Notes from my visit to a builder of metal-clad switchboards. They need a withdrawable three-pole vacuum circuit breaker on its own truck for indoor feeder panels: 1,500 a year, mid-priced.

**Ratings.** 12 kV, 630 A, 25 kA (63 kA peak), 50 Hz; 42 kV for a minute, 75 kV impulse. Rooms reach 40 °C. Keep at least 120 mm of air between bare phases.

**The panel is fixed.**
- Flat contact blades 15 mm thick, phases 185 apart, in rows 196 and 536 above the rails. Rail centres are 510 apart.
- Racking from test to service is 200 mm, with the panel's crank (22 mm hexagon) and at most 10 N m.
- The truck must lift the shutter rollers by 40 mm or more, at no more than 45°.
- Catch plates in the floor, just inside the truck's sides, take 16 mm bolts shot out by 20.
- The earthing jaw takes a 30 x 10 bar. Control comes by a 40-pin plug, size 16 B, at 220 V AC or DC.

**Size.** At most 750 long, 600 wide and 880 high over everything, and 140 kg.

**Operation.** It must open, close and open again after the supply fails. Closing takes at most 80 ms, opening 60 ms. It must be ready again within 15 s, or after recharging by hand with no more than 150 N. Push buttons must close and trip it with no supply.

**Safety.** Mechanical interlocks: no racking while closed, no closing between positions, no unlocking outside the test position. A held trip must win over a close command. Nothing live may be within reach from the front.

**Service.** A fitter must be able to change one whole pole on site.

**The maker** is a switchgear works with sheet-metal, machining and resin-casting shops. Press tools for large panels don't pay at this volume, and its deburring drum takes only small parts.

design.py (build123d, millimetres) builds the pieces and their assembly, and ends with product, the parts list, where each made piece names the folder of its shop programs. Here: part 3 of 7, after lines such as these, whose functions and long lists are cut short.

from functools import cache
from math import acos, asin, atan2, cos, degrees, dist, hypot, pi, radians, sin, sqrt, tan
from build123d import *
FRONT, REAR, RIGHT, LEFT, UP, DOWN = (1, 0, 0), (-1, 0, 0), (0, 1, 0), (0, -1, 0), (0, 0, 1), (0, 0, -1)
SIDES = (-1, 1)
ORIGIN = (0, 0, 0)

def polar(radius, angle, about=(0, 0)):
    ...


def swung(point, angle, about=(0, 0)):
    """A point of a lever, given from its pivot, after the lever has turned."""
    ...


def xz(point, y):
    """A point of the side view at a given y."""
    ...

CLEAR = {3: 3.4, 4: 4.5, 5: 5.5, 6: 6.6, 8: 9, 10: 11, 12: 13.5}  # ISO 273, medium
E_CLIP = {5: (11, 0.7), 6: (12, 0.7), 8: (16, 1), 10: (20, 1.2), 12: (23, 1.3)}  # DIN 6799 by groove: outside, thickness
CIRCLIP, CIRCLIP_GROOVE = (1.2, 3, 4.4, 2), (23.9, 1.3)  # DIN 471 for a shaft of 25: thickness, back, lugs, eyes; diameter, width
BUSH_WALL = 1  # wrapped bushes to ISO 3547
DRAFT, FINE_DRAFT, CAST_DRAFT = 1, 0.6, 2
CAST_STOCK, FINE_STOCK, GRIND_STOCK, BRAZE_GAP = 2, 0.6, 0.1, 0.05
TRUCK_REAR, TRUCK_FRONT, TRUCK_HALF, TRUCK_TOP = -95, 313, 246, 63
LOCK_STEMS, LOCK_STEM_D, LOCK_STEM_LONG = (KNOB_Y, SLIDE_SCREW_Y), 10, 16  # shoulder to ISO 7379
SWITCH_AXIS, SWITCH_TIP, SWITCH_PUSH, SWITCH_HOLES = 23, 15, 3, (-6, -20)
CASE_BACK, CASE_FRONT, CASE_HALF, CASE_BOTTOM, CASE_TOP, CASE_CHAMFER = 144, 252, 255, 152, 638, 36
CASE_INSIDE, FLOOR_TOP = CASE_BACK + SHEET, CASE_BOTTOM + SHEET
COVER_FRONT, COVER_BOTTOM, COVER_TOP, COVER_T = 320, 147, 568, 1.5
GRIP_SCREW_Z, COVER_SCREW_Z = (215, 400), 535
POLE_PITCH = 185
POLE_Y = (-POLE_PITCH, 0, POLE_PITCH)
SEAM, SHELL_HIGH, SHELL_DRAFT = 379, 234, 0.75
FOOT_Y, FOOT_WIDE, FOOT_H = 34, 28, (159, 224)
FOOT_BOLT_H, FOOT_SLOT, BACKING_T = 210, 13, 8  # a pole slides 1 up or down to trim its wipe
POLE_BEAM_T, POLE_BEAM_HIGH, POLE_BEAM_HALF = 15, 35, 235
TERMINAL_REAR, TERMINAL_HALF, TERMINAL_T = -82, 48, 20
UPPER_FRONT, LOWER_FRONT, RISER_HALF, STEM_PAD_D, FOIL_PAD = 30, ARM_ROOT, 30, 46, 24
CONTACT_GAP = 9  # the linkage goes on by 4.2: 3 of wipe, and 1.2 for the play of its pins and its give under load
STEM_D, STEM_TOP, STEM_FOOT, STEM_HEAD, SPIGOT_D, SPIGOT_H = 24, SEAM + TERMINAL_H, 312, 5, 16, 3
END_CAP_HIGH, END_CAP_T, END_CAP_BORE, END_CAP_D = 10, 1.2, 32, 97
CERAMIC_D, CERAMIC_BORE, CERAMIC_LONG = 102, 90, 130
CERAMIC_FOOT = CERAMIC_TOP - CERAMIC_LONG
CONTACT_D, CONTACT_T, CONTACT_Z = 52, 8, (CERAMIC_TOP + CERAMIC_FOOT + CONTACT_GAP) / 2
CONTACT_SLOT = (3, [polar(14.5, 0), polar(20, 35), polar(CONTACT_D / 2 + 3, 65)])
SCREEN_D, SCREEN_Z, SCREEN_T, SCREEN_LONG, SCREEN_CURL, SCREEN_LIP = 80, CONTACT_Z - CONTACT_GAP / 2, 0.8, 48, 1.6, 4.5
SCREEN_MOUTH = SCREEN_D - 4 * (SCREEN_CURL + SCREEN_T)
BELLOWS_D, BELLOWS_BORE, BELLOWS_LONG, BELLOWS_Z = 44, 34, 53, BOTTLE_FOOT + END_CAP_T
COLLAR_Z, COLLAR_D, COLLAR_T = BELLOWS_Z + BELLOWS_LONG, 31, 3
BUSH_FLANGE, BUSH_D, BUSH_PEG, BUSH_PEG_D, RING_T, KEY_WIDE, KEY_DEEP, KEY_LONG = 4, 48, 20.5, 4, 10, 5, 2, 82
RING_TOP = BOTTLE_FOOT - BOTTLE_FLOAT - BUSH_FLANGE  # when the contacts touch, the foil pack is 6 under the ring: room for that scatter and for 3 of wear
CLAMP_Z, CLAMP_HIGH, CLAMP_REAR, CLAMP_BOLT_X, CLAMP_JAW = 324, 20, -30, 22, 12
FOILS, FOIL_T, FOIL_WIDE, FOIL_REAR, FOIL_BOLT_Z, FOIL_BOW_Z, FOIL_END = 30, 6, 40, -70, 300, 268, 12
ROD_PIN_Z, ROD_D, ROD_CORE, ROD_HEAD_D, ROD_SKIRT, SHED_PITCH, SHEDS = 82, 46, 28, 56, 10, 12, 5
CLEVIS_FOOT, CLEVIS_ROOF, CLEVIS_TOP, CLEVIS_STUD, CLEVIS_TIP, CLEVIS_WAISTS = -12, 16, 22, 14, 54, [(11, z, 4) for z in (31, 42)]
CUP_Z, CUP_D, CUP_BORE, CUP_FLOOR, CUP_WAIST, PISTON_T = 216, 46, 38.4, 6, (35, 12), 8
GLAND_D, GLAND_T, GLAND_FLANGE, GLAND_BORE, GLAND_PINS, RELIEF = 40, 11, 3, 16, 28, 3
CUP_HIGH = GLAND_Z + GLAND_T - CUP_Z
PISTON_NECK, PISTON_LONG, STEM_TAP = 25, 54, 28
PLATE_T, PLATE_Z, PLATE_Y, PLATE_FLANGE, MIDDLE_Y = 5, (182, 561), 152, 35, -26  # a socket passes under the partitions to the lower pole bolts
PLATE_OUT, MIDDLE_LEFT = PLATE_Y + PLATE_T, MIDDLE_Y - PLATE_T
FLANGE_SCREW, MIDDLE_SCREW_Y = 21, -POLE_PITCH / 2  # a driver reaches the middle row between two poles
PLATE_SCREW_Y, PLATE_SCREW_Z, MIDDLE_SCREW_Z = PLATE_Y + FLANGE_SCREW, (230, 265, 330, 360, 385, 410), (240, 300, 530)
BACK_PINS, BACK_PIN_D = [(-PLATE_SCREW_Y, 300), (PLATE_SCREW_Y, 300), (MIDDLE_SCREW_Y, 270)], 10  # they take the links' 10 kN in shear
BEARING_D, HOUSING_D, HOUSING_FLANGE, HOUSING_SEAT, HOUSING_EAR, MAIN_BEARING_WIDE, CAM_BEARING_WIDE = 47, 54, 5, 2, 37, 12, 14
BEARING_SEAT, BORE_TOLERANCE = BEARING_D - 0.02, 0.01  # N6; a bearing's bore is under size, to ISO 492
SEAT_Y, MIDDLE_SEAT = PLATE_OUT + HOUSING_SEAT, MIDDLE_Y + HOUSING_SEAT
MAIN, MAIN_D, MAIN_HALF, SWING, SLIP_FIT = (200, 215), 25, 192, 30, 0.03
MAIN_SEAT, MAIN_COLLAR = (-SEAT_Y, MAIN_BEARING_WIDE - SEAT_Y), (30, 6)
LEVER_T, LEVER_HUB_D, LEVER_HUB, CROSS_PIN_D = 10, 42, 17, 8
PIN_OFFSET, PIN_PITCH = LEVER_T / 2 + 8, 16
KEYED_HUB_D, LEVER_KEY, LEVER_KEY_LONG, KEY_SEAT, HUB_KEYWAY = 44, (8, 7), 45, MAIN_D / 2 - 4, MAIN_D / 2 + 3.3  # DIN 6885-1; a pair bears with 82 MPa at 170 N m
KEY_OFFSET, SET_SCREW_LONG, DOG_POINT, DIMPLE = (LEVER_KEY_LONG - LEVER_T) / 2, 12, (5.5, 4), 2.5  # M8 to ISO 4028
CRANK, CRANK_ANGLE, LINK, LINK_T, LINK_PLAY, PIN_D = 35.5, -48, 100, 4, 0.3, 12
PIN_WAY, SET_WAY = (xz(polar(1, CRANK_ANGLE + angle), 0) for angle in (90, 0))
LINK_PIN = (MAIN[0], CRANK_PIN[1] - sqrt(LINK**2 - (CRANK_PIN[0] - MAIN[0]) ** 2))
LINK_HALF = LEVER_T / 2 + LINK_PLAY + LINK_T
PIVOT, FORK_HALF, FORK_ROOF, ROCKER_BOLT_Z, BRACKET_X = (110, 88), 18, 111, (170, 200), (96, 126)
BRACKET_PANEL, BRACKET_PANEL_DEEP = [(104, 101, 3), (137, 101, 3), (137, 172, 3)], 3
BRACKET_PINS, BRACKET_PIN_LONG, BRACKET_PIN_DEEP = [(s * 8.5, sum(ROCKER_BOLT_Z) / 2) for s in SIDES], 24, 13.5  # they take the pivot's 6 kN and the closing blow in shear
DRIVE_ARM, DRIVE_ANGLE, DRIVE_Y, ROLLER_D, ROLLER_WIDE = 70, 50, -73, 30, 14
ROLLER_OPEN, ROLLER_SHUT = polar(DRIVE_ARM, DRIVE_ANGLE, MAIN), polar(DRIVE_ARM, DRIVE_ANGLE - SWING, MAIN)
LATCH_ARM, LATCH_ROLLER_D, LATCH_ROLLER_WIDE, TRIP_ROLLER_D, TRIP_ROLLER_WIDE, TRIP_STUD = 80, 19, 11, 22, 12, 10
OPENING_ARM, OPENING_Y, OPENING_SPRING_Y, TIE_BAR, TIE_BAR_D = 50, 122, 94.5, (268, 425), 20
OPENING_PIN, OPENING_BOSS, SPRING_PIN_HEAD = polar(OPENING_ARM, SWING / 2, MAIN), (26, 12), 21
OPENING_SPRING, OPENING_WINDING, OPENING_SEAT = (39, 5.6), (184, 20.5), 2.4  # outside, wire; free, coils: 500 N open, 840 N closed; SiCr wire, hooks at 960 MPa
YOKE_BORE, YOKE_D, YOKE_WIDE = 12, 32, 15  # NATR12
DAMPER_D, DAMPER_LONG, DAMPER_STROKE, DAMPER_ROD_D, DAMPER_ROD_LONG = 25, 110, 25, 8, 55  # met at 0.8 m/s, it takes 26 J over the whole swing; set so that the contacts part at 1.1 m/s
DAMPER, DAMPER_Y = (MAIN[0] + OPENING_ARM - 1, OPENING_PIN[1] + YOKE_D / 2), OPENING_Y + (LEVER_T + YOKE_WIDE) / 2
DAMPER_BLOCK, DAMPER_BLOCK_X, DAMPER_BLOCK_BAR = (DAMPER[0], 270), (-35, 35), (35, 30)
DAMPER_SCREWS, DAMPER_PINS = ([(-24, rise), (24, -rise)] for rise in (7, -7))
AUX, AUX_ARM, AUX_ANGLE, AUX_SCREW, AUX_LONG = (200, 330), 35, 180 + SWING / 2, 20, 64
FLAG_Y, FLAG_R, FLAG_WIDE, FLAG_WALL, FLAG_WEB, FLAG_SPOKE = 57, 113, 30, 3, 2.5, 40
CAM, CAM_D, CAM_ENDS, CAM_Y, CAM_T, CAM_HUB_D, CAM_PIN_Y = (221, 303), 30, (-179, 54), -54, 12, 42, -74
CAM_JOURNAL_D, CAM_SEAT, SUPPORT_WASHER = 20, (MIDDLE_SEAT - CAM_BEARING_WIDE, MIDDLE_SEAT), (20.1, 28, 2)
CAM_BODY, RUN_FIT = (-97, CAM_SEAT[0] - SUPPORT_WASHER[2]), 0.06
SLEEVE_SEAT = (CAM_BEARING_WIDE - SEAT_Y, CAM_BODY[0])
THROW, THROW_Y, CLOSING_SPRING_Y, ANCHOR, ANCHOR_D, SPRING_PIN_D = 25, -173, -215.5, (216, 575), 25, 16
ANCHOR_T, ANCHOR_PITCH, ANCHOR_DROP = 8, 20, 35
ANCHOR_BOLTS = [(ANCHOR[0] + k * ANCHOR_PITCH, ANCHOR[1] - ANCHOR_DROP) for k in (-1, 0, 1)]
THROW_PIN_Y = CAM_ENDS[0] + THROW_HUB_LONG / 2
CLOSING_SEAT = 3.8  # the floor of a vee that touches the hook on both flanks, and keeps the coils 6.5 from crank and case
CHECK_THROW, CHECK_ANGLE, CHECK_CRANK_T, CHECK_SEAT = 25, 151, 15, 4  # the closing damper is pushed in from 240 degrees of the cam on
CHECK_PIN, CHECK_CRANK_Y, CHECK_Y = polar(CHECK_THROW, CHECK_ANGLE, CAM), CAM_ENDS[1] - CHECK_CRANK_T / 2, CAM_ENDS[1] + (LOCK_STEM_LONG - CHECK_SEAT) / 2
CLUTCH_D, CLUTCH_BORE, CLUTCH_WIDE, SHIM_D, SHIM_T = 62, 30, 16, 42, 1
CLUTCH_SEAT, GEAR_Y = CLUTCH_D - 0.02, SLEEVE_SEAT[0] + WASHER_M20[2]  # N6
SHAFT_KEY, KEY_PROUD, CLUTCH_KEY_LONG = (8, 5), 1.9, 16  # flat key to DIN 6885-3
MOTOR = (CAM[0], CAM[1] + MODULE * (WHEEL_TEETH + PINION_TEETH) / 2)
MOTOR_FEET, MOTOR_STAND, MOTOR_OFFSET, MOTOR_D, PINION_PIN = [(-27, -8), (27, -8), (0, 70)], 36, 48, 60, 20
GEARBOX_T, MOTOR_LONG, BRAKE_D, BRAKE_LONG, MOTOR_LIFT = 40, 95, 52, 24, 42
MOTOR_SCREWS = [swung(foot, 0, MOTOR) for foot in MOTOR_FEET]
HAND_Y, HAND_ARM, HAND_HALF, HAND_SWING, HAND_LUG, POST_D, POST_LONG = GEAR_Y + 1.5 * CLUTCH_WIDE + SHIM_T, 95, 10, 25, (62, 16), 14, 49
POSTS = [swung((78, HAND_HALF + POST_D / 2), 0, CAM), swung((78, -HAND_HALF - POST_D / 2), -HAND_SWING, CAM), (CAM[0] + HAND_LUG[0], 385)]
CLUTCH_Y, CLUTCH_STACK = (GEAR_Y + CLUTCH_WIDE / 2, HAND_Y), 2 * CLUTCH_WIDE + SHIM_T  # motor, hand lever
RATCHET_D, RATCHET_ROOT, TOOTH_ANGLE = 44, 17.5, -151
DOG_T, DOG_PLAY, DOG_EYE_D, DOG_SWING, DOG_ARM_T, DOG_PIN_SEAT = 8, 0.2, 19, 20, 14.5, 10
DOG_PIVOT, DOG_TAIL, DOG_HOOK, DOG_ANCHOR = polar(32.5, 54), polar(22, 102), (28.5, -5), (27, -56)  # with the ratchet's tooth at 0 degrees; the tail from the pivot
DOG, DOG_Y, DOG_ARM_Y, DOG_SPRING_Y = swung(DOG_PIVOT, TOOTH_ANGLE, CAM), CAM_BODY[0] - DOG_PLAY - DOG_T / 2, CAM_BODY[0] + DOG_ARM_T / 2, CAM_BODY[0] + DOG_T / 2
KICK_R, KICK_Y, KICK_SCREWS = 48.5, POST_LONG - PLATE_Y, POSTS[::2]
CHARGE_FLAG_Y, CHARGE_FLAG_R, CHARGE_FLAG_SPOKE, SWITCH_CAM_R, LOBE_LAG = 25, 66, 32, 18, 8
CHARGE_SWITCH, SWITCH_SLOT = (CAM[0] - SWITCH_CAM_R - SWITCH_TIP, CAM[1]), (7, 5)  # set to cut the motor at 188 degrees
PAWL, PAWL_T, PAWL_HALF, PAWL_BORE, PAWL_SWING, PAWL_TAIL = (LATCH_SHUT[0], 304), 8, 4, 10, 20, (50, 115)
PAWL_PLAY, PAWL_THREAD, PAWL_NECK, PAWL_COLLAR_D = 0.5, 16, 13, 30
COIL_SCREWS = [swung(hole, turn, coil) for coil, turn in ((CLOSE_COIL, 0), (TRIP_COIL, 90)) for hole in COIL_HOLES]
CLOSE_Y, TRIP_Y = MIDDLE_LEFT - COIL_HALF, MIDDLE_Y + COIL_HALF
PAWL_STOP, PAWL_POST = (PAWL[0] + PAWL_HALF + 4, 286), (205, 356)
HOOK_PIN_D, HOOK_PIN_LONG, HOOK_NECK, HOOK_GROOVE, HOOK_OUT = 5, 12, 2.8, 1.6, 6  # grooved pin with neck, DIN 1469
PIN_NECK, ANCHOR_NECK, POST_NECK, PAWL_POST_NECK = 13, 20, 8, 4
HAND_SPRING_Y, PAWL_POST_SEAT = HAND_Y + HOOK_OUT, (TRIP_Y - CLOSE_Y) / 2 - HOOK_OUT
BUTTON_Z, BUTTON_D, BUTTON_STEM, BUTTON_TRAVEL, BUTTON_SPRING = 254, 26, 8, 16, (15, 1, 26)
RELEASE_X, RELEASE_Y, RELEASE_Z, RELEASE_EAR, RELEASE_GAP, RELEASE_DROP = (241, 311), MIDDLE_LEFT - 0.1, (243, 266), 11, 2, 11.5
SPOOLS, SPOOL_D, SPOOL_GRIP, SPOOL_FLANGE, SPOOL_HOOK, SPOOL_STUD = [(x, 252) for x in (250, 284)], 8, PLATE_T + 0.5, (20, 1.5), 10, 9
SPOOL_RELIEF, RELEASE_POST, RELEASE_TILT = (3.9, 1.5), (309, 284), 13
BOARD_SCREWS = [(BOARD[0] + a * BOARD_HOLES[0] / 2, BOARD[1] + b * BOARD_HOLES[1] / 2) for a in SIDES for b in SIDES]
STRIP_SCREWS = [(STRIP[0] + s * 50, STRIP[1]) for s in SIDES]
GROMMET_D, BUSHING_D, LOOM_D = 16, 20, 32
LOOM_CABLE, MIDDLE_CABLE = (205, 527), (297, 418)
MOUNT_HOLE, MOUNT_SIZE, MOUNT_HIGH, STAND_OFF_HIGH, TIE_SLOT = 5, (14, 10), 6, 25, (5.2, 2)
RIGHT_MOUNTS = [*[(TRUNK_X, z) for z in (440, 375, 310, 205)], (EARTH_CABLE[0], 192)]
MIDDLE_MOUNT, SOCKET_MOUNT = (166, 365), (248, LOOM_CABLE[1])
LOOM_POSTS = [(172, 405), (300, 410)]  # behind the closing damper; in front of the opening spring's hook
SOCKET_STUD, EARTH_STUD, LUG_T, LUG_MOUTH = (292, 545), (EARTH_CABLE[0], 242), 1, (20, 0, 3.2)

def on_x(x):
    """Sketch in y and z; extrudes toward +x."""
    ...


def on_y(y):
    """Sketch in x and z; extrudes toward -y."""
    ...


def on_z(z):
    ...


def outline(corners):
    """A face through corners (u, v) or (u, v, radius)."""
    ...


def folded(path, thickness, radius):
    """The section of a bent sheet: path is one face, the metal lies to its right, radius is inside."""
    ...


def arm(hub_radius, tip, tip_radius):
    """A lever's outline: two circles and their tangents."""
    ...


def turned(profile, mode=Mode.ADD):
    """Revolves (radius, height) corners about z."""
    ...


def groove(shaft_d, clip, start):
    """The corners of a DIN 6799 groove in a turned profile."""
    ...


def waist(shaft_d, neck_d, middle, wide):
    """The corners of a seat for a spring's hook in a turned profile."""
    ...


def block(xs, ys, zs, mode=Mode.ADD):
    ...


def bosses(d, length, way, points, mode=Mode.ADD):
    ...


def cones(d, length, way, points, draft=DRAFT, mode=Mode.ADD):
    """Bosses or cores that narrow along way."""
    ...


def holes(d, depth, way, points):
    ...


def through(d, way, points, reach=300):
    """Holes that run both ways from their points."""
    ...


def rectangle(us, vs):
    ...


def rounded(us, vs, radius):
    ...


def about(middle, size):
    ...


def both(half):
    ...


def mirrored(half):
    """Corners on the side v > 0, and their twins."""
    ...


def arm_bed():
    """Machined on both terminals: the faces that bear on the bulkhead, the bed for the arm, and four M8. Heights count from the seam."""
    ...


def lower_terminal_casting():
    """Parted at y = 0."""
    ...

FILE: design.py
def make_lower_terminal():
    """Rises from the lower arm to the foil pack; its ring centres the interrupter. Heights run down from the seam."""
    ring, pad = SEAM - RING_TOP, (FOIL_REAR, 0, SEAM - FOIL_BOLT_Z)
    with BuildPart() as terminal:
        add(lower_terminal_casting())
        arm_bed()
        block((TERMINAL_REAR, RISER_HALF), both(RISER_HALF), (0, ring), Mode.SUBTRACT)
        holes(END_CAP_BORE, RING_T, UP, [(0, 0, ring)])
        holes(BUSH_PEG_D + 0.1, RING_T, UP, [(0, y, ring) for y in both(BUSH_PEG)])
        block((FOIL_REAR, 0), both(RISER_HALF), about(pad[2], 2 * FOIL_PAD), Mode.SUBTRACT)
        holes(10, FOIL_REAR - TERMINAL_REAR, REAR, [pad])
    return terminal.part


def make_envelope(stock=0):
    """Alumina tube with ground and metallised ends, and a ledge for the vapour shields' flanges."""
    inner, outer, ledge, top = CERAMIC_BORE / 2, CERAMIC_D / 2, SCREEN_D / 2 + 2, CERAMIC_LONG + stock
    seat = SCREEN_Z - SCREEN_T - CERAMIC_FOOT
    with BuildPart() as envelope:
        turned([(inner, -stock), (outer - 0.5 - stock, -stock), (outer, 0.5), (outer, CERAMIC_LONG - 0.5), (outer - 0.5 - stock, top), (inner, top),
                (inner, seat, 0.4), (ledge, seat), (ledge, seat - 4, 2), (inner, seat - 9, 2)])
    return envelope.part


def end_cap_section(bore=END_CAP_BORE, trim=0):
    return folded([(bore / 2, END_CAP_HIGH), (END_CAP_D / 2, END_CAP_HIGH), (END_CAP_D / 2, -trim)], END_CAP_T, 3.5)


def make_end_cap():
    """Shrinks as the alumina does, and is brazed on its thin edge, which gives to the rest; the furnace jig centres it."""
    with BuildPart() as cap:
        revolve(Plane.XZ * end_cap_section(), Axis.Z)
    return cap.part


def vapour_shield_section(trim=0):
    """With trim stock it is as drawn, and its mouth is still shut."""
    wall, top, mouth = SCREEN_D / 2 - SCREEN_T, SCREEN_LONG - SCREEN_T, SCREEN_LONG - SCREEN_LIP
    lip = SCREEN_MOUTH / 2 + SCREEN_T
    end = [(r, mouth - SCREEN_CURL - SCREEN_T) for r in (lip, 0)] if trim else [(lip, mouth)]
    return folded([(CERAMIC_BORE / 2 - 0.5 + trim, 0), (wall, 0), (wall, top), (lip, top), *end], SCREEN_T, SCREEN_CURL)


def make_vapour_shield():
    """Two stand flange to flange. Their ends curl inward: they hide all the alumina from the arc, and turn a round face to the field."""
    with BuildPart() as shield:
        revolve(Plane.XZ * vapour_shield_section(), Axis.Z)
    return shield.part


def bellows_shield_section(bore=STEM_D + 2 * BRAZE_GAP, trim=0):
    r = BELLOWS_D / 2 + 3.5
    return folded([(bore / 2, SCREEN_T), (r, SCREEN_T), (r, -20 - trim)], SCREEN_T, 2.5)


def make_bellows_shield():
    """Closes the bellows' upper end, and keeps metal vapour off its folds."""
    with BuildPart() as shield:
        revolve(Plane.XZ * bellows_shield_section(), Axis.Z)
    return shield.part


def make_bellows():
    return make_ring(BELLOWS_BORE, BELLOWS_D, BELLOWS_LONG)


def make_fixed_stem():
    r, top = STEM_D / 2, STEM_TOP - CONTACT_Z - CONTACT_T
    under, spigot, seat = top - STEM_HEAD, SPIGOT_D / 2 - BRAZE_GAP, END_CAP_BORE / 2 - BRAZE_GAP
    with BuildPart() as stem:
        turned([(0, BRAZE_GAP - SPIGOT_H), (spigot, BRAZE_GAP - SPIGOT_H, 0.5), (spigot, 0), (r, 0), (r, under - 8), (seat, under - 4),
                (seat, under), (20, under), (20, top - 1), (19, top), (0, top)])
        holes(12, STEM_TAP, DOWN, [(0, 0, top)])
    return stem.part


def make_moving_stem():
    r, collar, top = STEM_D / 2, COLLAR_Z - STEM_FOOT, CONTACT_Z - CONTACT_GAP - CONTACT_T - STEM_FOOT
    spigot, tip = SPIGOT_D / 2 - BRAZE_GAP, top + SPIGOT_H - BRAZE_GAP
    with BuildPart() as stem:
        turned([(0, 0), (r - 1, 0), (r, 1), (r, collar - COLLAR_T), (COLLAR_D / 2, collar - COLLAR_T), (COLLAR_D / 2, collar), (r, collar),
                (r, top), (spigot, top), (spigot, tip, 0.5), (0, tip)])
        holes(12, STEM_TAP, UP, [ORIGIN])
        with BuildSketch(on_x(r - KEY_DEEP)):  # the keyway keeps twist off the bellows
            SlotOverall(2 * KEY_LONG, KEY_WIDE, rotation=90)
        extrude(amount=KEY_DEEP, mode=Mode.SUBTRACT)
    return stem.part


def contact_blank(stock):
    r, seat, back = CONTACT_D / 2 + stock, SPIGOT_D / 2 - stock, CONTACT_T + stock
    with BuildPart() as blank:
        turned([(0, 1), (8, 1), (9 + stock, -stock), (r, -stock, 2), (r, back, 2), (seat, back), (seat, back - SPIGOT_H), (0, back - SPIGOT_H)])
    return blank.part


def contact_slot(hand):
    return [(u, hand * v) for u, v in CONTACT_SLOT[1]]


def make_contact(hand=1):
    """Four swept slots drive the arc round the rim; z = 0 is the contact face."""
    with BuildPart() as contact:
        add(contact_blank(0))
        with BuildSketch():
            with PolarLocations(0, 4):
                SlotArc(Edge.make_three_point_arc(*contact_slot(hand)), CONTACT_SLOT[0])
        extrude(amount=CONTACT_T, dir=UP, mode=Mode.SUBTRACT)
    return contact.part


def make_moving_contact():
    """The fixed contact's mirror image: face to face, their petals lie over each other and their fields add."""
    return make_contact(-1)


def make_stem_bush():
    """Its key runs in the stem and its pegs stand in the lower terminal, so that the bellows can't be twisted."""
    parting, above, below, lean = -BUSH_FLANGE, 26, RING_T - 1, tan(radians(FINE_DRAFT))
    bore, r, rim = STEM_D / 2 + 0.1, END_CAP_BORE / 2 - 0.05, BUSH_D / 2
    key = on_z(parting) * rectangle((STEM_D / 2 - KEY_DEEP + 0.2, r - 2), both(KEY_WIDE / 2 - 0.1))
    with BuildPart() as bush:
        # a rounded relief at each root of the flange clears the edges of the bores
        upper = [(bore + above * lean, parting + above), (r - above * lean, parting + above), (r, -0.9, 0.8), (r + 1.9, -0.9, 0.8), (r + 2.1, 0), (rim - 0.1, 0)]
        lower = [(rim, parting), (r + 2.1, parting), (r + 1.9, parting + 0.9, 0.8), (r, parting + 0.9, 0.8), (r - RING_T * lean, parting - below), (bore + below * lean, parting - below)]
        turned([(bore, parting), *upper, *lower])
        cones(BUSH_PEG_D, 5, DOWN, [(0, y, parting) for y in both(BUSH_PEG)])
        for length, section in ((above, key), (below, -key)):
            extrude(section, length, taper=FINE_DRAFT)
    return bush.part

def make_stem_clamp(slit=True):
    with BuildPart() as clamp:
        plan = mirrored([(CLAMP_REAR, FOIL_WIDE / 2, 2), (5, FOIL_WIDE / 2, 4), (13, CLAMP_JAW, 5.5), (CLAMP_BOLT_X + 9, CLAMP_JAW, 2)])
        extrude(outline(plan), CLAMP_HIGH / 2, both=True)
        through(STEM_D, UP, [ORIGIN])
        if slit:
            block((0, CLAMP_BOLT_X + 9), both(1), both(CLAMP_HIGH / 2), Mode.SUBTRACT)
        holes(CLEAR[8], CLAMP_JAW, LEFT, [(CLAMP_BOLT_X, 0, 0)])
        holes(8, CLAMP_JAW, RIGHT, [(CLAMP_BOLT_X, 0, 0)])
        holes(10, -CLAMP_REAR, FRONT, [(CLAMP_REAR, 0, 0)])
    return clamp.part


def make_foil_pack():
    """Loose copper foils, pressed solid at both ends."""
    radius = (CLAMP_REAR - FOIL_REAR) / 2
    with BuildPart() as pack:
        path = [(CLAMP_REAR, CLAMP_Z + FOIL_END), (CLAMP_REAR, FOIL_BOW_Z - radius), (FOIL_REAR, FOIL_BOW_Z - radius), (FOIL_REAR, FOIL_BOLT_Z + FOIL_END)]
        extrude(Plane.XZ * folded(path, FOIL_T, radius - FOIL_T), FOIL_WIDE / 2, both=True)
        holes(CLEAR[10], FOIL_T, REAR, [(CLAMP_REAR, 0, CLAMP_Z), (FOIL_REAR + FOIL_T, 0, FOIL_BOLT_Z)])
    return pack.part


def cup_outside():
    """The spring cup's outer profile; the resin keys into its waist."""
    return [(0, 0), (CUP_D / 2, 0, 4), *waist(CUP_D, CUP_D - 2, *CUP_WAIST), (CUP_D / 2, CUP_HIGH)]


def make_spring_cup():
    seat = CUP_HIGH - GLAND_T - 1
    with BuildPart() as cup:
        turned([*cup_outside(), (GLAND_D / 2, CUP_HIGH), (GLAND_D / 2, seat), (CUP_BORE / 2, seat), (CUP_BORE / 2, CUP_FLOOR), (0, CUP_FLOOR)])
    return cup.part


def clevis_stud():
    """The profile of the clevis's stud; the resin keys into its two waists."""
    r = CLEVIS_STUD / 2
    return [(FORK_HALF, CLEVIS_TOP), (r, CLEVIS_TOP, 2), *[corner for seat in CLEVIS_WAISTS for corner in waist(CLEVIS_STUD, *seat)], (r, CLEVIS_TIP, r - 1), (0, CLEVIS_TIP)]


def make_rod_clevis(forked=True):
    """The insulating rod's lower fitting, with z = 0 at its pin."""
    with BuildPart() as clevis:
        turned([(0, CLEVIS_FOOT), (FORK_HALF, CLEVIS_FOOT, 2), *clevis_stud()])
        if forked:
            block(both(FORK_HALF), both(LEVER_T / 2 + LINK_PLAY), (CLEVIS_FOOT, CLEVIS_ROOF), Mode.SUBTRACT)
            through(PIN_D, RIGHT, [ORIGIN])
    return clevis.part


def make_insulating_rod():
    """Cast round the spring cup and the clevis, with z = 0 under the cup. It touches neither shell nor deck, so that all its 285 of creepage count."""
    r, core, eye = ROD_D / 2, ROD_CORE / 2, ROD_PIN_Z - CUP_Z
    foot = eye + CLEVIS_ROOF
    *grooves, neck = (foot + ROD_SKIRT + k * SHED_PITCH for k in range(SHEDS + 1))
    sheds = [c for z in grooves for c in ((r, z, 1), (core, z + 1, 2), (core, z + 8, 2), (r, z + 9, 1))]
    with BuildPart() as rod:
        turned([(0, foot), (r, foot, 2), *sheds, (r, neck, 1), (core, neck + 1, 2), (core, -8, 5), (ROD_HEAD_D / 2, -8, 3), (ROD_HEAD_D / 2, CUP_HIGH - 8, 2), (0, CUP_HIGH - 8)])
        turned([*cup_outside(), (0, CUP_HIGH)], Mode.SUBTRACT)
        turned([(0, foot), (FORK_HALF, foot), *[(u, z + eye, *rest) for u, z, *rest in clevis_stud()]], Mode.SUBTRACT)
    return rod.part


def make_piston():
    r, neck = CUP_BORE / 2 - 0.05, GLAND_BORE / 2 - 0.05
    with BuildPart() as piston:
        turned([(0, 0), (r, 0, 1), (r, PISTON_T, 0.5), (neck, PISTON_T), (neck, PISTON_NECK, 0.5), (6, PISTON_NECK), (6, PISTON_LONG - 1.2), (4.8, PISTON_LONG), (0, PISTON_LONG)])
    return piston.part


def make_gland():
    """M40 x 1.5, drawn down on the cup's rim with a pin spanner; holds the contact spring's preload."""
    bore, r, neck, top = GLAND_BORE / 2, GLAND_D / 2, GLAND_D / 2 - 1.15, GLAND_T + GLAND_FLANGE
    with BuildPart() as gland:
        turned([(bore, 0.5), (bore + 0.5, 0), (r - 1, 0), (r, 1), (r, GLAND_T - RELIEF), (neck, GLAND_T - RELIEF), (neck, GLAND_T), (22, GLAND_T), (22, top, 1.5), (bore, top)])
        holes(4, 5, DOWN, [(x, 0, top) for x in both(GLAND_PINS / 2)])
    return gland.part


# ================================================================ linkage
def rocker_bracket_casting():
    """Parted at y = 0."""
    (rear, neck), back, sole = BRACKET_X, CASE_BACK + CAST_STOCK, TRUCK_TOP - CAST_STOCK
    with BuildPart() as casting:
        extrude(Plane.XZ * outline([(rear, sole, 2), (back, sole, 2), (back, 224, 7), (neck, 224, 9), (neck, 162, 10), (rear, 97, 10)]), FORK_HALF, taper=CAST_DRAFT)
        extrude(on_y(-FORK_HALF) * -outline(BRACKET_PANEL), BRACKET_PANEL_DEEP, taper=5 * CAST_DRAFT, mode=Mode.SUBTRACT)
        fillet(casting.edges(Select.LAST).group_by(Axis.Y)[-1], 1.5)
        mirror(about=Plane.XZ)
    return casting.part


def make_rocker_bracket():
    """Stands on the truck between a pole's lower feet, bolted and pinned to the case's back."""
    with BuildPart() as bracket:
        add(rocker_bracket_casting())
        block((0, CASE_BACK), both(FORK_HALF), (TRUCK_TOP, SEAM), Mode.INTERSECT)
        block((0, CASE_BACK), both(LEVER_T / 2 + LINK_PLAY), (TRUCK_TOP, FORK_ROOF), Mode.SUBTRACT)
        through(PIN_D, RIGHT, [xz(PIVOT, 0)])
        through(8, FRONT, [(CASE_BACK, 0, z) for z in ROCKER_BOLT_Z])
        holes(BACK_PIN_D, BRACKET_PIN_DEEP, REAR, [(CASE_BACK, *point) for point in BRACKET_PINS])
    return bracket.part


def make_backing_plate():
    # inside the case; leads the rocker bracket's 210 N m into the pole's lower feet
    with BuildPart() as plate:
        with BuildSketch():
            add(rounded(both(FOOT_Y + FOOT_WIDE / 2), (FLOOR_TOP + 1, ROCKER_BOLT_Z[1] + 13), 4))
            with Locations(*[(0, z) for z in ROCKER_BOLT_Z]):
                Circle(CLEAR[8] / 2, mode=Mode.SUBTRACT)
            with Locations(*BRACKET_PINS):
                Circle(BACK_PIN_D / 2, mode=Mode.SUBTRACT)
            with Locations(*[(y, SEAM - FOOT_BOLT_H) for y in both(FOOT_Y)]):
                SlotOverall(FOOT_SLOT, CLEAR[10], rotation=90, mode=Mode.SUBTRACT)
        extrude(amount=BACKING_T)
    return plate.part


def make_pole_beam():
    # inside the case; ties the upper feet together against the 435 N m with which a short circuit twists a pole there
    top = CASE_TOP - CASE_CHAMFER - SEAM - FOOT_BOLT_H
    with BuildPart() as beam:
        block(both(POLE_BEAM_HALF), (top - POLE_BEAM_HIGH, top), (0, POLE_BEAM_T))
        through(FOOT_SLOT, UP, [(y + v, 0, 0) for y in POLE_Y for v in both(FOOT_Y)])
    return beam.part


def make_rocker():
    rod, link = (-PIVOT[0], ROD_PIN_Z - PIVOT[1]), (LINK_PIN[0] - PIVOT[0], LINK_PIN[1] - PIVOT[1])
    with BuildPart() as rocker:
        with BuildSketch(Plane.XZ):
            add([arm(20, rod, 12), arm(20, link, 13)])
            with Locations((0, 0), link):
                Circle(PIN_D / 2 + BUSH_WALL, mode=Mode.SUBTRACT)
            with Locations(rod):
                Circle(PIN_D / 2, mode=Mode.SUBTRACT)
        extrude(amount=LEVER_T / 2, both=True)
    return rocker.part


def flat_link(length, wide, bore):
    with BuildPart() as link:
        with BuildSketch():
            with Locations((length / 2, 0)):
                SlotCenterToCenter(length, wide)
            with Locations((0, 0), (length, 0)):
                Circle(bore / 2, mode=Mode.SUBTRACT)
        extrude(amount=LINK_T)
    return link.part


def make_link():
    return flat_link(LINK, 22, PIN_D)


def make_switch_link():
    return flat_link(dist(MAIN, AUX), 14, 6)


def clevis_pin(d, play, grip, clip, stock=0):
    """z = 0 where the radius under the head runs out."""
    r = (d - play) / 2
    with BuildPart() as pin:
        turned([(0, -3), (d / 2 + 1.5, -3), (d / 2 + 2, -2.5), (d / 2 + 2, -0.5), (r + stock, -0.5, 0.5 - stock / 2), *groove(2 * (r + stock), clip, grip + 0.1),
                (r + stock, grip + 3.5 - stock), (r - 0.5, grip + 4), (0, grip + 4)])
    return pin.part


def make_link_pin(stock=0):
    return clevis_pin(PIN_D, SLIP_FIT, 2 * LINK_HALF, 10, stock)  # f7


def make_fork_pin(stock=0):
    return clevis_pin(PIN_D, SLIP_FIT, 2 * FORK_HALF, 10, stock)  # f7


def make_switch_pin():
    return clevis_pin(6, 0.05, LEVER_T + LINK_PLAY + LINK_T, 5)


# ================================================================ mechanism frame
EAR_ANGLE = {MAIN: 150, CAM: 90}
HOUSING_SCREWS = {shaft: [polar(out, angle, shaft) for out in both(HOUSING_EAR)] for shaft, angle in EAR_ANGLE.items()}


def bearing_seats(shafts):
    through(HOUSING_D, RIGHT, [xz(shaft, 0) for shaft in shafts])
    through(6, RIGHT, [xz(point, 0) for shaft in shafts for point in HOUSING_SCREWS[shaft]])


def partition(path):
    """A plate folded to this plan; its lower rear corner clears the backing plates."""
    extrude(on_z(PLATE_Z[0]) * folded(path, PLATE_T, PLATE_T), PLATE_Z[1] - PLATE_Z[0])
    block((CASE_INSIDE, CASE_INSIDE + BACKING_T + 10), both(CASE_HALF), (PLATE_Z[0], ROCKER_BOLT_Z[1] + 14), Mode.SUBTRACT)
    holes(BACK_PIN_D, PLATE_T, FRONT, [(CASE_INSIDE, *point) for point in BACK_PINS])


def outer_partition(s):
    front, web, edge = COVER_FRONT - COVER_T, s * PLATE_Y, s * (PLATE_Y + PLATE_FLANGE)
    partition([(front, edge), (front, web), (CASE_INSIDE, web), (CASE_INSIDE, edge)][::s])
    holes(6, PLATE_T, FRONT, [(CASE_INSIDE, s * PLATE_SCREW_Y, z) for z in PLATE_SCREW_Z])
    holes(6, PLATE_T, REAR, [(front, s * PLATE_SCREW_Y, z) for z in (*GRIP_SCREW_Z, COVER_SCREW_Z)])


def make_left_partition():
    with BuildPart() as plate:
        outer_partition(-1)
        bearing_seats([MAIN, CAM])
        through(CLEAR[8], RIGHT, [xz(point, 0) for point in ANCHOR_BOLTS])
        through(CLEAR[6], RIGHT, [xz(point, 0) for point in POSTS + MOTOR_SCREWS])
    return plate.part


def make_right_partition():
    with BuildPart() as plate:
        outer_partition(1)
        bearing_seats([MAIN])
        for d, points in ((CLEAR[8], [TIE_BAR, *[swung(point, 0, DAMPER_BLOCK) for point in DAMPER_SCREWS]]), (8, [swung(point, 0, DAMPER_BLOCK) for point in DAMPER_PINS]), (12, [AUX]),
                          (CLEAR[5], [(AUX[0], z) for z in about(AUX[1], 2 * AUX_SCREW)]), (3, BOARD_SCREWS), (6, [SOCKET_STUD, EARTH_STUD, *LOOM_POSTS]),
                          (5, STRIP_SCREWS), (MOUNT_HOLE, [SOCKET_MOUNT, *RIGHT_MOUNTS]), (LOOM_D, [LOOM_CABLE])):
            through(d, RIGHT, [xz(point, 0) for point in points])
    return plate.part


def make_middle_partition():
    """The motor lifts out through its slot; the release bar's rear spool slides in a slot, the front one in a window."""
    r, low, front = MOTOR_D / 2 + 2, MOTOR[1] + MOTOR_OFFSET, COVER_FRONT - 4
    high, ((rear, level), (fore, _)), run = low + MOTOR_LIFT, SPOOLS, SPOOL_D / 2 + 0.15
    with BuildPart() as plate:
        partition([(CASE_INSIDE, MIDDLE_SCREW_Y - PLATE_FLANGE + FLANGE_SCREW), (CASE_INSIDE, MIDDLE_Y), (front, MIDDLE_Y)])
        holes(6, PLATE_T, FRONT, [(CASE_INSIDE, MIDDLE_SCREW_Y, z) for z in MIDDLE_SCREW_Z])
        bearing_seats([MAIN, CAM])
        for d, points in ((CLEAR[8], [TIE_BAR, *ANCHOR_BOLTS]), (PAWL_THREAD + 0.1, [PAWL]), (8, [PAWL_STOP]), (6, [PAWL_POST]), (HOOK_PIN_D, [RELEASE_POST]),
                          (CLEAR[4], COIL_SCREWS), (BUSHING_D, [MIDDLE_CABLE]), (MOUNT_HOLE, [MIDDLE_MOUNT])):
            through(d, RIGHT, [xz(point, 0) for point in points])
        with BuildSketch(on_y(MIDDLE_Y)):
            with Locations(*[(CHARGE_SWITCH[0] + x, CHARGE_SWITCH[1]) for x in SWITCH_HOLES]):
                SlotOverall(*SWITCH_SLOT)
            add(outline([(MOTOR[0] - r, low - r, r), (MOTOR[0] + r, low - r, r), (MOTOR[0] + r, high - r, 8), (front, high - r), (front, high + r), (MOTOR[0] - r, high + r, r)]))
            with Locations((rear - BUTTON_TRAVEL / 2 - 0.15, level)):
                SlotCenterToCenter(BUTTON_TRAVEL, 2 * run)
            add(rounded((fore - BUTTON_TRAVEL - run - 1, fore + run + 1), (level - run - (fore - rear) * sin(radians(RELEASE_TILT)), level + SPOOL_D / 2), 3))
        extrude(amount=PLATE_T, mode=Mode.SUBTRACT)
    return plate.part


def make_bearing_housing(cast=False):
    """z = 0 is the face that lies on the partition; the shoulders of a shaft's housings hold it both ways."""
    spigot, back = CAM_BEARING_WIDE - HOUSING_SEAT, -HOUSING_FLANGE
    with BuildPart() as housing:
        with BuildSketch(Plane(ORIGIN, FRONT, DOWN)):
            add([arm(31, (0, v), 8) for v in both(HOUSING_EAR)])
        extrude(amount=HOUSING_FLANGE, taper=CAST_DRAFT)
        if cast:
            cones(HOUSING_D + 2 * FINE_STOCK, spigot, UP, [ORIGIN])
            fillet(housing.edges(Select.LAST).filter_by(GeomType.CIRCLE).sort_by(Axis.Z)[0], 1)
            cones(BEARING_SEAT - 0.9, CAM_BEARING_WIDE, UP, [(0, 0, -HOUSING_SEAT)], -DRAFT, Mode.SUBTRACT)
        else:
            bosses(HOUSING_D - 0.05, spigot, UP, [ORIGIN])
            holes(BEARING_SEAT, CAM_BEARING_WIDE, UP, [(0, 0, -HOUSING_SEAT)])
        for d, points in ((BEARING_D - 5, [(0, 0, back)]), (CLEAR[6], [(0, v, back) for v in both(HOUSING_EAR)])):
            cones(d, HOUSING_FLANGE, UP, points, -CAST_DRAFT, Mode.SUBTRACT)
    return housing.part


def make_kick_plate():
    """Its finger meets the dog's tail just past dead centre, and holds the dog out of the ratchet while the spring stands charged; about the cam shaft."""
    (low_x, low_z), (high_x, high_z) = screws = [(x - CAM[0], z - CAM[1]) for x, z in KICK_SCREWS]
    top, tip, rim = KICK_R + PLATE_T, -4.5, 8
    corners = [(tip, KICK_R, 2), (36, KICK_R, 20), (low_x - rim / 2, low_z - rim, 7), (low_x + rim, low_z - rim, 7), (low_x + rim, low_z + rim, 7),
               (high_x + rim, high_z + rim, 7), (high_x - rim, high_z + rim, 7), (38, top, 10), (tip, top, 2)]
    with BuildPart() as plate:
        extrude(on_y(PLATE_T) * outline(corners), PLATE_T)
        through(CLEAR[5], RIGHT, [xz(point, 0) for point in screws])
    return plate.part


def make_anchor_plate():
    """Stands on a partition, up under the roof."""
    with BuildPart() as plate:
        half = [(ANCHOR_PITCH + 10, -ANCHOR_DROP - 11, 6), (ANCHOR_PITCH + 10, 11 - ANCHOR_DROP, 20), (18, ANCHOR_D, 20)]
        extrude(Plane.XZ * outline([(s * u, *rest) for s in SIDES for u, *rest in half[::s]]), ANCHOR_T)
        through(ANCHOR_D, RIGHT, [ORIGIN])
        through(CLEAR[8], RIGHT, [(x - ANCHOR[0], 0, -ANCHOR_DROP) for x, _ in ANCHOR_BOLTS])
    return plate.part


def make_anchor_bar():
    """Lies with its shoulders between the two anchor plates; it holds the closing spring outside the left one, and the closing damper outside the right."""
    r, body, shoulder, seat, end = ANCHOR_D / 2 - 0.03, ANCHOR[1] - PLATE_Z[1], MIDDLE_Y + PLATE_OUT - 0.2, MIDDLE_Y - CLOSING_SPRING_Y, MIDDLE_Y - CAM_ENDS[1]
    with BuildPart() as bar:
        turned([(0, end), (r - 1, end), (r, end + 1), (r, 0), (body, 0), (body, shoulder), (r, shoulder),
                *waist(2 * r, ANCHOR_NECK, seat, CLOSING_SEAT), (r, seat + 12), (r - 1, seat + 13), (0, seat + 13)])
        holes(LOCK_STEM_D, CHECK_SEAT, UP, [(0, 0, end)])
        holes(8, 20, UP, [(0, 0, end)])
    return bar.part


def make_tie_bar():
    """Spaces the middle and right partitions, and holds the opening spring."""
    length, r = PLATE_Y - MIDDLE_Y, TIE_BAR_D / 2
    with BuildPart() as bar:
        turned([(0, 0), (r, 0), *waist(TIE_BAR_D, PIN_NECK, OPENING_SPRING_Y - MIDDLE_Y, OPENING_SEAT), (r, length), (0, length)])
        holes(8, 20, UP, [ORIGIN, (0, 0, length - 20)])
    return bar.part


def make_post():
    with BuildPart() as post:
        turned([(0, 0), (POST_D / 2, 0), *waist(POST_D, POST_NECK, HAND_SPRING_Y + PLATE_Y, 2), (POST_D / 2, POST_LONG), (0, POST_LONG)])
        holes(6, 15, UP, [ORIGIN])
        holes(5, 8, DOWN, [(0, 0, POST_LONG)])
    return post.part


def make_pawl_axle():
    """z runs toward the close pawl from the collar's face; M16 through the partition."""
    r, trip, close = PAWL_BORE / 2 - 0.02, TRIP_Y - MIDDLE_Y, MIDDLE_Y - CLOSE_Y
    play, collar, neck, stud = PAWL_T / 2 + PAWL_PLAY, PAWL_COLLAR_D / 2, PAWL_NECK / 2, PAWL_THREAD / 2
    journal = lambda z: [(r, z - play), *groove(2 * r, 8, z + play), (r, z + play + 3), (0, z + play + 3)]
    with BuildPart() as axle:
        turned([*[(u, -z) for u, z in journal(trip)[::-1]], (collar, play - trip), (collar, 0), (neck, 0), (neck, RELIEF), (stud, RELIEF), (stud, close - play), *journal(close)])
    return axle.part


def make_spring_post():
    """Pressed into the middle partition; the pawls' springs hook into its two seats."""
    end, d = PAWL_POST_SEAT + 4, 5.8
    half = [(3.015, PLATE_T / 2), (d / 2, PLATE_T / 2 + 1), *waist(d, PAWL_POST_NECK, PAWL_POST_SEAT, 1.5), (d / 2 - 0.5, end), (0, end)]
    with BuildPart() as post:
        turned([*[(r, -z) for r, z in half[::-1]], *half])
    return post.part


def make_damper_block():
    """Two pins take the damper's 2 kN into the partition."""
    wall, (wide, high) = PLATE_Y - DAMPER_Y, DAMPER_BLOCK_BAR
    with BuildPart() as holder:
        block(DAMPER_BLOCK_X, (wall - wide, wall), both(high / 2))
        through(DAMPER_D, UP, [ORIGIN])
        holes(8, 18, LEFT, [xz(point, wall) for point in DAMPER_SCREWS + DAMPER_PINS])
    return holder.part


# ================================================================ main shaft
MAIN_PINS = (PIN_OFFSET - POLE_PITCH, POLE_PITCH - PIN_OFFSET, OPENING_Y - PIN_OFFSET, OPENING_Y - PIN_OFFSET - PIN_PITCH)
MAIN_KEYS = (DRIVE_Y - KEY_OFFSET, KEY_OFFSET)  # the drive lever and the latch lever carry all three poles
CIRCLIP_PLAY = 0.5  # to the bearing, for the scatter of the partitions' bends
MAIN_GROOVES = [(y - CIRCLIP_GROOVE[1], y) for y in (seat - MAIN_BEARING_WIDE - CIRCLIP_PLAY for seat in (MIDDLE_SEAT, SEAT_Y))]


def main_shaft_profile(stock=0):
    seat, slip, lead, (start, shoulder), (collar_d, collar_t) = MAIN_D / 2 + stock, (MAIN_D - SLIP_FIT) / 2 + stock, 1 + stock, MAIN_SEAT, MAIN_COLLAR
    return [(0, -MAIN_HALF), (slip - lead, -MAIN_HALF), (slip, lead - MAIN_HALF), (slip, start), (seat, start), (seat, shoulder), (collar_d / 2, shoulder),
            (collar_d / 2, shoulder + collar_t), (slip, shoulder + collar_t), (slip, MAIN_HALF - lead), (slip - lead, MAIN_HALF), (0, MAIN_HALF)]


def circlip_groove(start, end):
    floor, mouth = CIRCLIP_GROOVE[0] / 2, MAIN_D / 2 + 1
    return [(floor, start), (mouth, start), (mouth, end), (floor, end)]


def make_main_shaft():
    """The left bearing is pressed up to its collar; the levers and the other two bearings, whose load keeps its direction, slide on, and circlips keep these two in their seats."""
    with BuildPart() as shaft:
        turned(main_shaft_profile())
        for span in MAIN_GROOVES:
            turned(circlip_groove(*span), Mode.SUBTRACT)
        through(CROSS_PIN_D, FRONT, [(0, 0, z) for z in MAIN_PINS])
        through(4, FRONT, [(0, 0, FLAG_Y)])
        for s in SIDES:
            with BuildSketch(on_x(s * KEY_SEAT)):
                with Locations(*[(0, z) for z in MAIN_KEYS]):
                    SlotOverall(LEVER_KEY_LONG, LEVER_KEY[0], rotation=90)
            extrude(amount=s * LEVER_KEY[1], mode=Mode.SUBTRACT)
        holes(DOG_POINT[0], DIMPLE, LEFT, [(0, MAIN_D / 2, z) for z in MAIN_KEYS])
    return shaft.part


def hub_keyways():
    """The corners of a lever's two keyways in the side view."""
    return [swung(corner, CRANK_ANGLE + 90) for corner in mirrored([(u, LEVER_KEY[0] / 2) for u in both(HUB_KEYWAY)])]


def lever(arms, hub_side, eyes, cast, nose=0, pins=1):
    """A lever of the main shaft about y, with its hub to one side: pinned, or else with two keys and a set screw. Cast, it has no holes yet."""
    way, r, face = (0, hub_side, 0), (LEVER_HUB_D if pins else KEYED_HUB_D) / 2 - 1, LEVER_T / 2
    end = face + LEVER_HUB + (pins - 1) * PIN_PITCH if pins else LEVER_KEY_LONG - face
    for shape in arms:
        extrude(Plane.XZ * shape, face, both=True)
    top = [(15.5, end, 1), (15.5, nose + FINE_STOCK * cast), (0, nose + FINE_STOCK * cast)] if nose else [(0, end)]
    revolve(Plane(ORIGIN, FRONT, (0, 0, hub_side)) * outline([(0, face - 1), (r + 0.9, face - 1), (r + 0.9, face), (r, face, 0.9), (r, end, 1), *top]), Axis(ORIGIN, way))
    if not cast:
        through(MAIN_D, RIGHT, [ORIGIN])
        if pins:
            through(CROSS_PIN_D, PIN_WAY, [(0, hub_side * (PIN_OFFSET + k * PIN_PITCH), 0) for k in range(pins)])
        else:
            extrude(Plane.XZ * outline(hub_keyways()), end, both=True, mode=Mode.SUBTRACT)
            holes(8, r + 1, SET_WAY, [(0, hub_side * KEY_OFFSET, 0)])
        for d, eye in eyes:
            through(d, RIGHT, [xz(eye, 0)])


def make_pole_crank(cast=False):
    """Its nose bears on the bearing's inner ring."""
    eye = polar(CRANK, CRANK_ANGLE)
    with BuildPart() as crank:
        lever([arm(LEVER_HUB_D / 2, eye, 12)], 1, [(PIN_D + 2 * BUSH_WALL, eye)], cast, nose=POLE_PITCH - SEAT_Y)
    return crank.part


def make_latch_lever(cast=False):
    """The middle pole's crank, with the arm that the trip pawl holds."""
    eye, roller = polar(CRANK, CRANK_ANGLE), polar(LATCH_ARM, SWING / 2)
    with BuildPart() as latch:
        lever([arm(KEYED_HUB_D / 2, eye, 12), arm(KEYED_HUB_D / 2, roller, 11)], 1, [(PIN_D + 2 * BUSH_WALL, eye), (TRIP_STUD, roller)], cast, pins=0)
    return latch.part


def make_drive_lever(cast=False):
    """Its finger knocks the release bar down as the breaker closes, and keeps it down."""
    roller, (x, z), sole, tip = polar(DRIVE_ARM, DRIVE_ANGLE), ROLLER_SHUT, RELEASE_Z[1] - RELEASE_DROP, RELEASE_X[1] + 4
    heel = RELEASE_X[1] - BUTTON_TRAVEL - 7
    shut = [(x - 8, z + 4), (heel - 3, sole + 11, 10), (tip, sole + 7, 3), (tip, sole, 2), (heel, sole, 4), (x + 8, z - 6)]
    finger = outline([(*swung((u - MAIN[0], v - MAIN[1]), SWING), *rest) for u, v, *rest in shut])
    with BuildPart() as drive:
        lever([arm(KEYED_HUB_D / 2, roller, 13), finger], -1, [(12, roller)], cast, pins=0)
    return drive.part


def make_opening_lever(cast=False):
    """Carries the auxiliary switch's link, and the pin for opening spring and damper roller; the pin's boss works the counter."""
    pin, tail = polar(OPENING_ARM, SWING / 2), polar(AUX_ARM, AUX_ANGLE)
    seat, r, high = xz(pin, -LEVER_T / 2), OPENING_BOSS[0] / 2, OPENING_BOSS[1]
    with BuildPart() as opening:
        revolve(Pos(seat) * outline([(0, 1), (r + 0.9, 1), (r + 0.9, 0), (r, 0, 0.9), (r, -high, 1), (0, -high)]), Axis(seat, LEFT))
        lever([arm(LEVER_HUB_D / 2, pin, r + 1), arm(LEVER_HUB_D / 2, tail, 7)], -1, [(SPRING_PIN_D, pin), (6, tail)], cast, pins=2)
    return opening.part


def make_spring_pin():
    """Pressed up to its head into the opening lever, whose outer face is at z = 0; the damper roller and its clip keep it from working out."""
    r, stub, head, seat, under = SPRING_PIN_D / 2 + 0.02, (YOKE_BORE - SLIP_FIT) / 2, SPRING_PIN_HEAD / 2, OPENING_Y + LEVER_T / 2 - OPENING_SPRING_Y, LEVER_T + OPENING_BOSS[1]
    tip = -YOKE_WIDE - 4
    with BuildPart() as pin:
        turned([(0, tip), (stub - 0.5, tip), (stub, tip + 0.5), *groove(2 * stub, 10, -YOKE_WIDE - E_CLIP[10][1] - 0.05), (stub, 1, 0.8), (r - 0.5, 1), (r, 2),
                (r, under), (head, under), *waist(SPRING_PIN_HEAD, PIN_NECK, seat, OPENING_SEAT), (head, seat + 7), (head - 1, seat + 8), (0, seat + 8)])
    return pin.part


def make_switch_crank():
    eye = polar(AUX_ARM, AUX_ANGLE)
    with BuildPart() as crank:
        extrude(Plane.XZ * arm(10, eye, 7), LEVER_T / 2, both=True)
        through(10, RIGHT, [ORIGIN])
        through(6, RIGHT, [xz(eye, 0)])
        through(3, UP, [ORIGIN])
    return crank.part

def flag(radius, angle, side, hub_d, bore):
    """A rim that shows in a window, on a spoke that runs right round a hub about y; side is the spoke's edge. The mould parts at its outer face."""
    foot = (0, -FLAG_WIDE / 2, 0)
    hub, rim, lean = hub_d / 2 - 2, radius - FLAG_WALL, FLAG_WIDE * tan(radians(FINE_DRAFT))
    root = [(hub_d / 2 - 0.1, FLAG_WEB, 1), (hub_d / 2 - 0.1, FLAG_WEB + 2), (hub, FLAG_WEB + 2)]
    section = outline([(hub, 0), (radius, 0), (radius - lean, FLAG_WIDE), (rim + lean, FLAG_WIDE), (rim, FLAG_WEB, 0.7), *root])
    revolve(Pos(foot) * section, Axis.Y)
    half = side[0][1]
    spoke = outline([(*swung(corner[:2], angle), *corner[2:]) for corner in mirrored([(-half, half, half), *side])])
    extrude(on_y(foot[1]) * -spoke, FLAG_WIDE, taper=FINE_DRAFT, mode=Mode.INTERSECT)
    cones(hub_d, FLAG_WIDE / 2 + 6, RIGHT, [foot], FINE_DRAFT)
    cones(bore + 0.1, FLAG_WIDE, RIGHT, [foot], -FINE_DRAFT, Mode.SUBTRACT)


def make_position_flag(drilled=True):
    """Each trip jerks it with 24,000 rad/s2, which is 8 MPa in the spoke."""
    spread = SWING / 2 + 8
    with BuildPart() as position:
        flag(FLAG_R, SWING, [(70, FLAG_SPOKE / 2, 20), (*polar(FLAG_R - 10, spread), 5), polar(2 * FLAG_R, spread)], 32, MAIN_D)
        if drilled:
            through(4, PIN_WAY, [ORIGIN], reach=20)
    return position.part


# ================================================================ cam shaft and pawls
def make_cam_shaft(stock=0):
    """Ground between its centre holes; only the right bearing's seat is tight."""
    (left, right), (start, shoulder), lead = CAM_ENDS, CAM_BODY, 1 + stock
    body, seat, slip, run = (d / 2 + stock for d in (CAM_D - SLIP_FIT, *(CAM_JOURNAL_D - fit * (not stock) for fit in (0, SLIP_FIT, RUN_FIT))))
    with BuildPart() as shaft:
        turned([(0, left + 2.6), (1.5, left), (slip - lead, left), (slip, left + lead), (slip, SLEEVE_SEAT[0]), (run, SLEEVE_SEAT[0]), (run, start),
                (body - lead, start), (body, start + lead), (body, shoulder - lead), (body - lead, shoulder),
                (seat, shoulder), (seat, CAM_SEAT[1]), (slip, CAM_SEAT[1]), (slip, right - lead), (slip - lead, right), (1.5, right), (0, right - 2.6)])
        for d, places in ((CROSS_PIN_D, (THROW_PIN_Y, CAM_PIN_Y, CHECK_CRANK_Y)), (6, [DOG_ARM_Y]), (4, [CHARGE_FLAG_Y])):
            through(d, FRONT, [(0, 0, y) for y in places])
    return shaft.part


def make_charging_sleeve(milled=True):
    """Runs greased on the cam shaft. Motor and hand lever turn it through their one-way bearings, and its one tooth takes the dog along."""
    bore, seat, r, end = CAM_JOURNAL_D / 2, (CLUTCH_BORE - SLIP_FIT) / 2, RATCHET_D / 2, CAM_BODY[0] - DOG_PLAY - GEAR_Y
    collar, ring = RATCHET_ROOT - 0.5, CLUTCH_STACK + SHAFT_KEY[0] / 2 + DOG_PLAY
    with BuildPart() as sleeve:
        turned([(bore, 0), (seat - 0.5, 0), (seat, 0.5), (seat, CLUTCH_STACK), (collar, CLUTCH_STACK), (collar, ring), (r, ring), (r, end), (bore, end)])
        if milled:
            with BuildSketch(on_x(CLUTCH_BORE / 2 + KEY_PROUD - SHAFT_KEY[1])):
                SlotCenterToCenter(2 * CLUTCH_STACK, SHAFT_KEY[0], rotation=90)
            extrude(amount=r, mode=Mode.SUBTRACT)
            block((RATCHET_ROOT, r), (0, r), (ring, end), Mode.SUBTRACT)
    return sleeve.part


def make_dog(stock=0):
    """A hook on the cam shaft, about its pivot. The ratchet's pull of 2.4 kN draws it in; its tail lifts it out at full charge, so that neither motor nor hand can load the close pawl."""
    root, back, front = RATCHET_D / 2 + 3, DOG_HOOK[0] + 6, DOG_HOOK[1] - 5.5
    hook = [(RATCHET_ROOT, stock), (root, stock, 2), (root - 2.5, 9, 10), (14, 22), polar(DOG_EYE_D / 2 - 0.5, 15, DOG_PIVOT), (back, 2, 20), (back, front, 5), (root - 2, front, 3), (RATCHET_ROOT, -6, 2)]
    with BuildPart() as dog:
        with BuildSketch(Plane.XZ):
            add([outline([(u - DOG_PIVOT[0], v - DOG_PIVOT[1], *rest) for u, v, *rest in hook]), arm(6, DOG_TAIL, 2.5)])
            Circle(DOG_EYE_D / 2)
            Circle(PIN_D / 2, mode=Mode.SUBTRACT)
            with Locations(Vector(DOG_HOOK) - Vector(DOG_PIVOT)):
                Circle(HOOK_PIN_D / 2, mode=Mode.SUBTRACT)
        extrude(amount=DOG_T / 2, both=True)
    return dog.part


def make_dog_arm(cast=False):
    """Pinned to the cam shaft; the dog's spring lies beside its thin lug."""
    pivot, (reach, angle), back = swung(DOG_PIVOT, TOOTH_ANGLE), DOG_ANCHOR, on_y(DOG_ARM_T / 2)
    anchor = polar(reach, TOOTH_ANGLE + angle)
    with BuildPart() as carrier:
        extrude(back * arm(CAM_HUB_D / 2, pivot, DOG_EYE_D / 2), DOG_ARM_T)
        extrude(back * arm(5, anchor, 5), DOG_ARM_T - DOG_T)
        if not cast:
            for d, point in ((CAM_D, (0, 0)), (DOG_PIN_SEAT, pivot), (HOOK_PIN_D, anchor)):
                through(d, RIGHT, [xz(point, 0)])
            through(6, FRONT, [ORIGIN])
    return carrier.part


def make_dog_pin():
    """Pressed into the dog arm up to its shoulder, at z = 0."""
    seat, journal, under, long = DOG_PIN_SEAT / 2 + 0.015, (PIN_D - RUN_FIT) / 2, DOG_T + 2 * DOG_PLAY, DOG_ARM_T - 0.5
    with BuildPart() as pin:
        turned([(0, -long), (seat - 0.5, -long), (seat, 1 - long), (seat, 0), (journal, 0), (journal, under), (8, under), (8, under + 1.5), (7.5, under + 2), (0, under + 2)])
    return pin.part
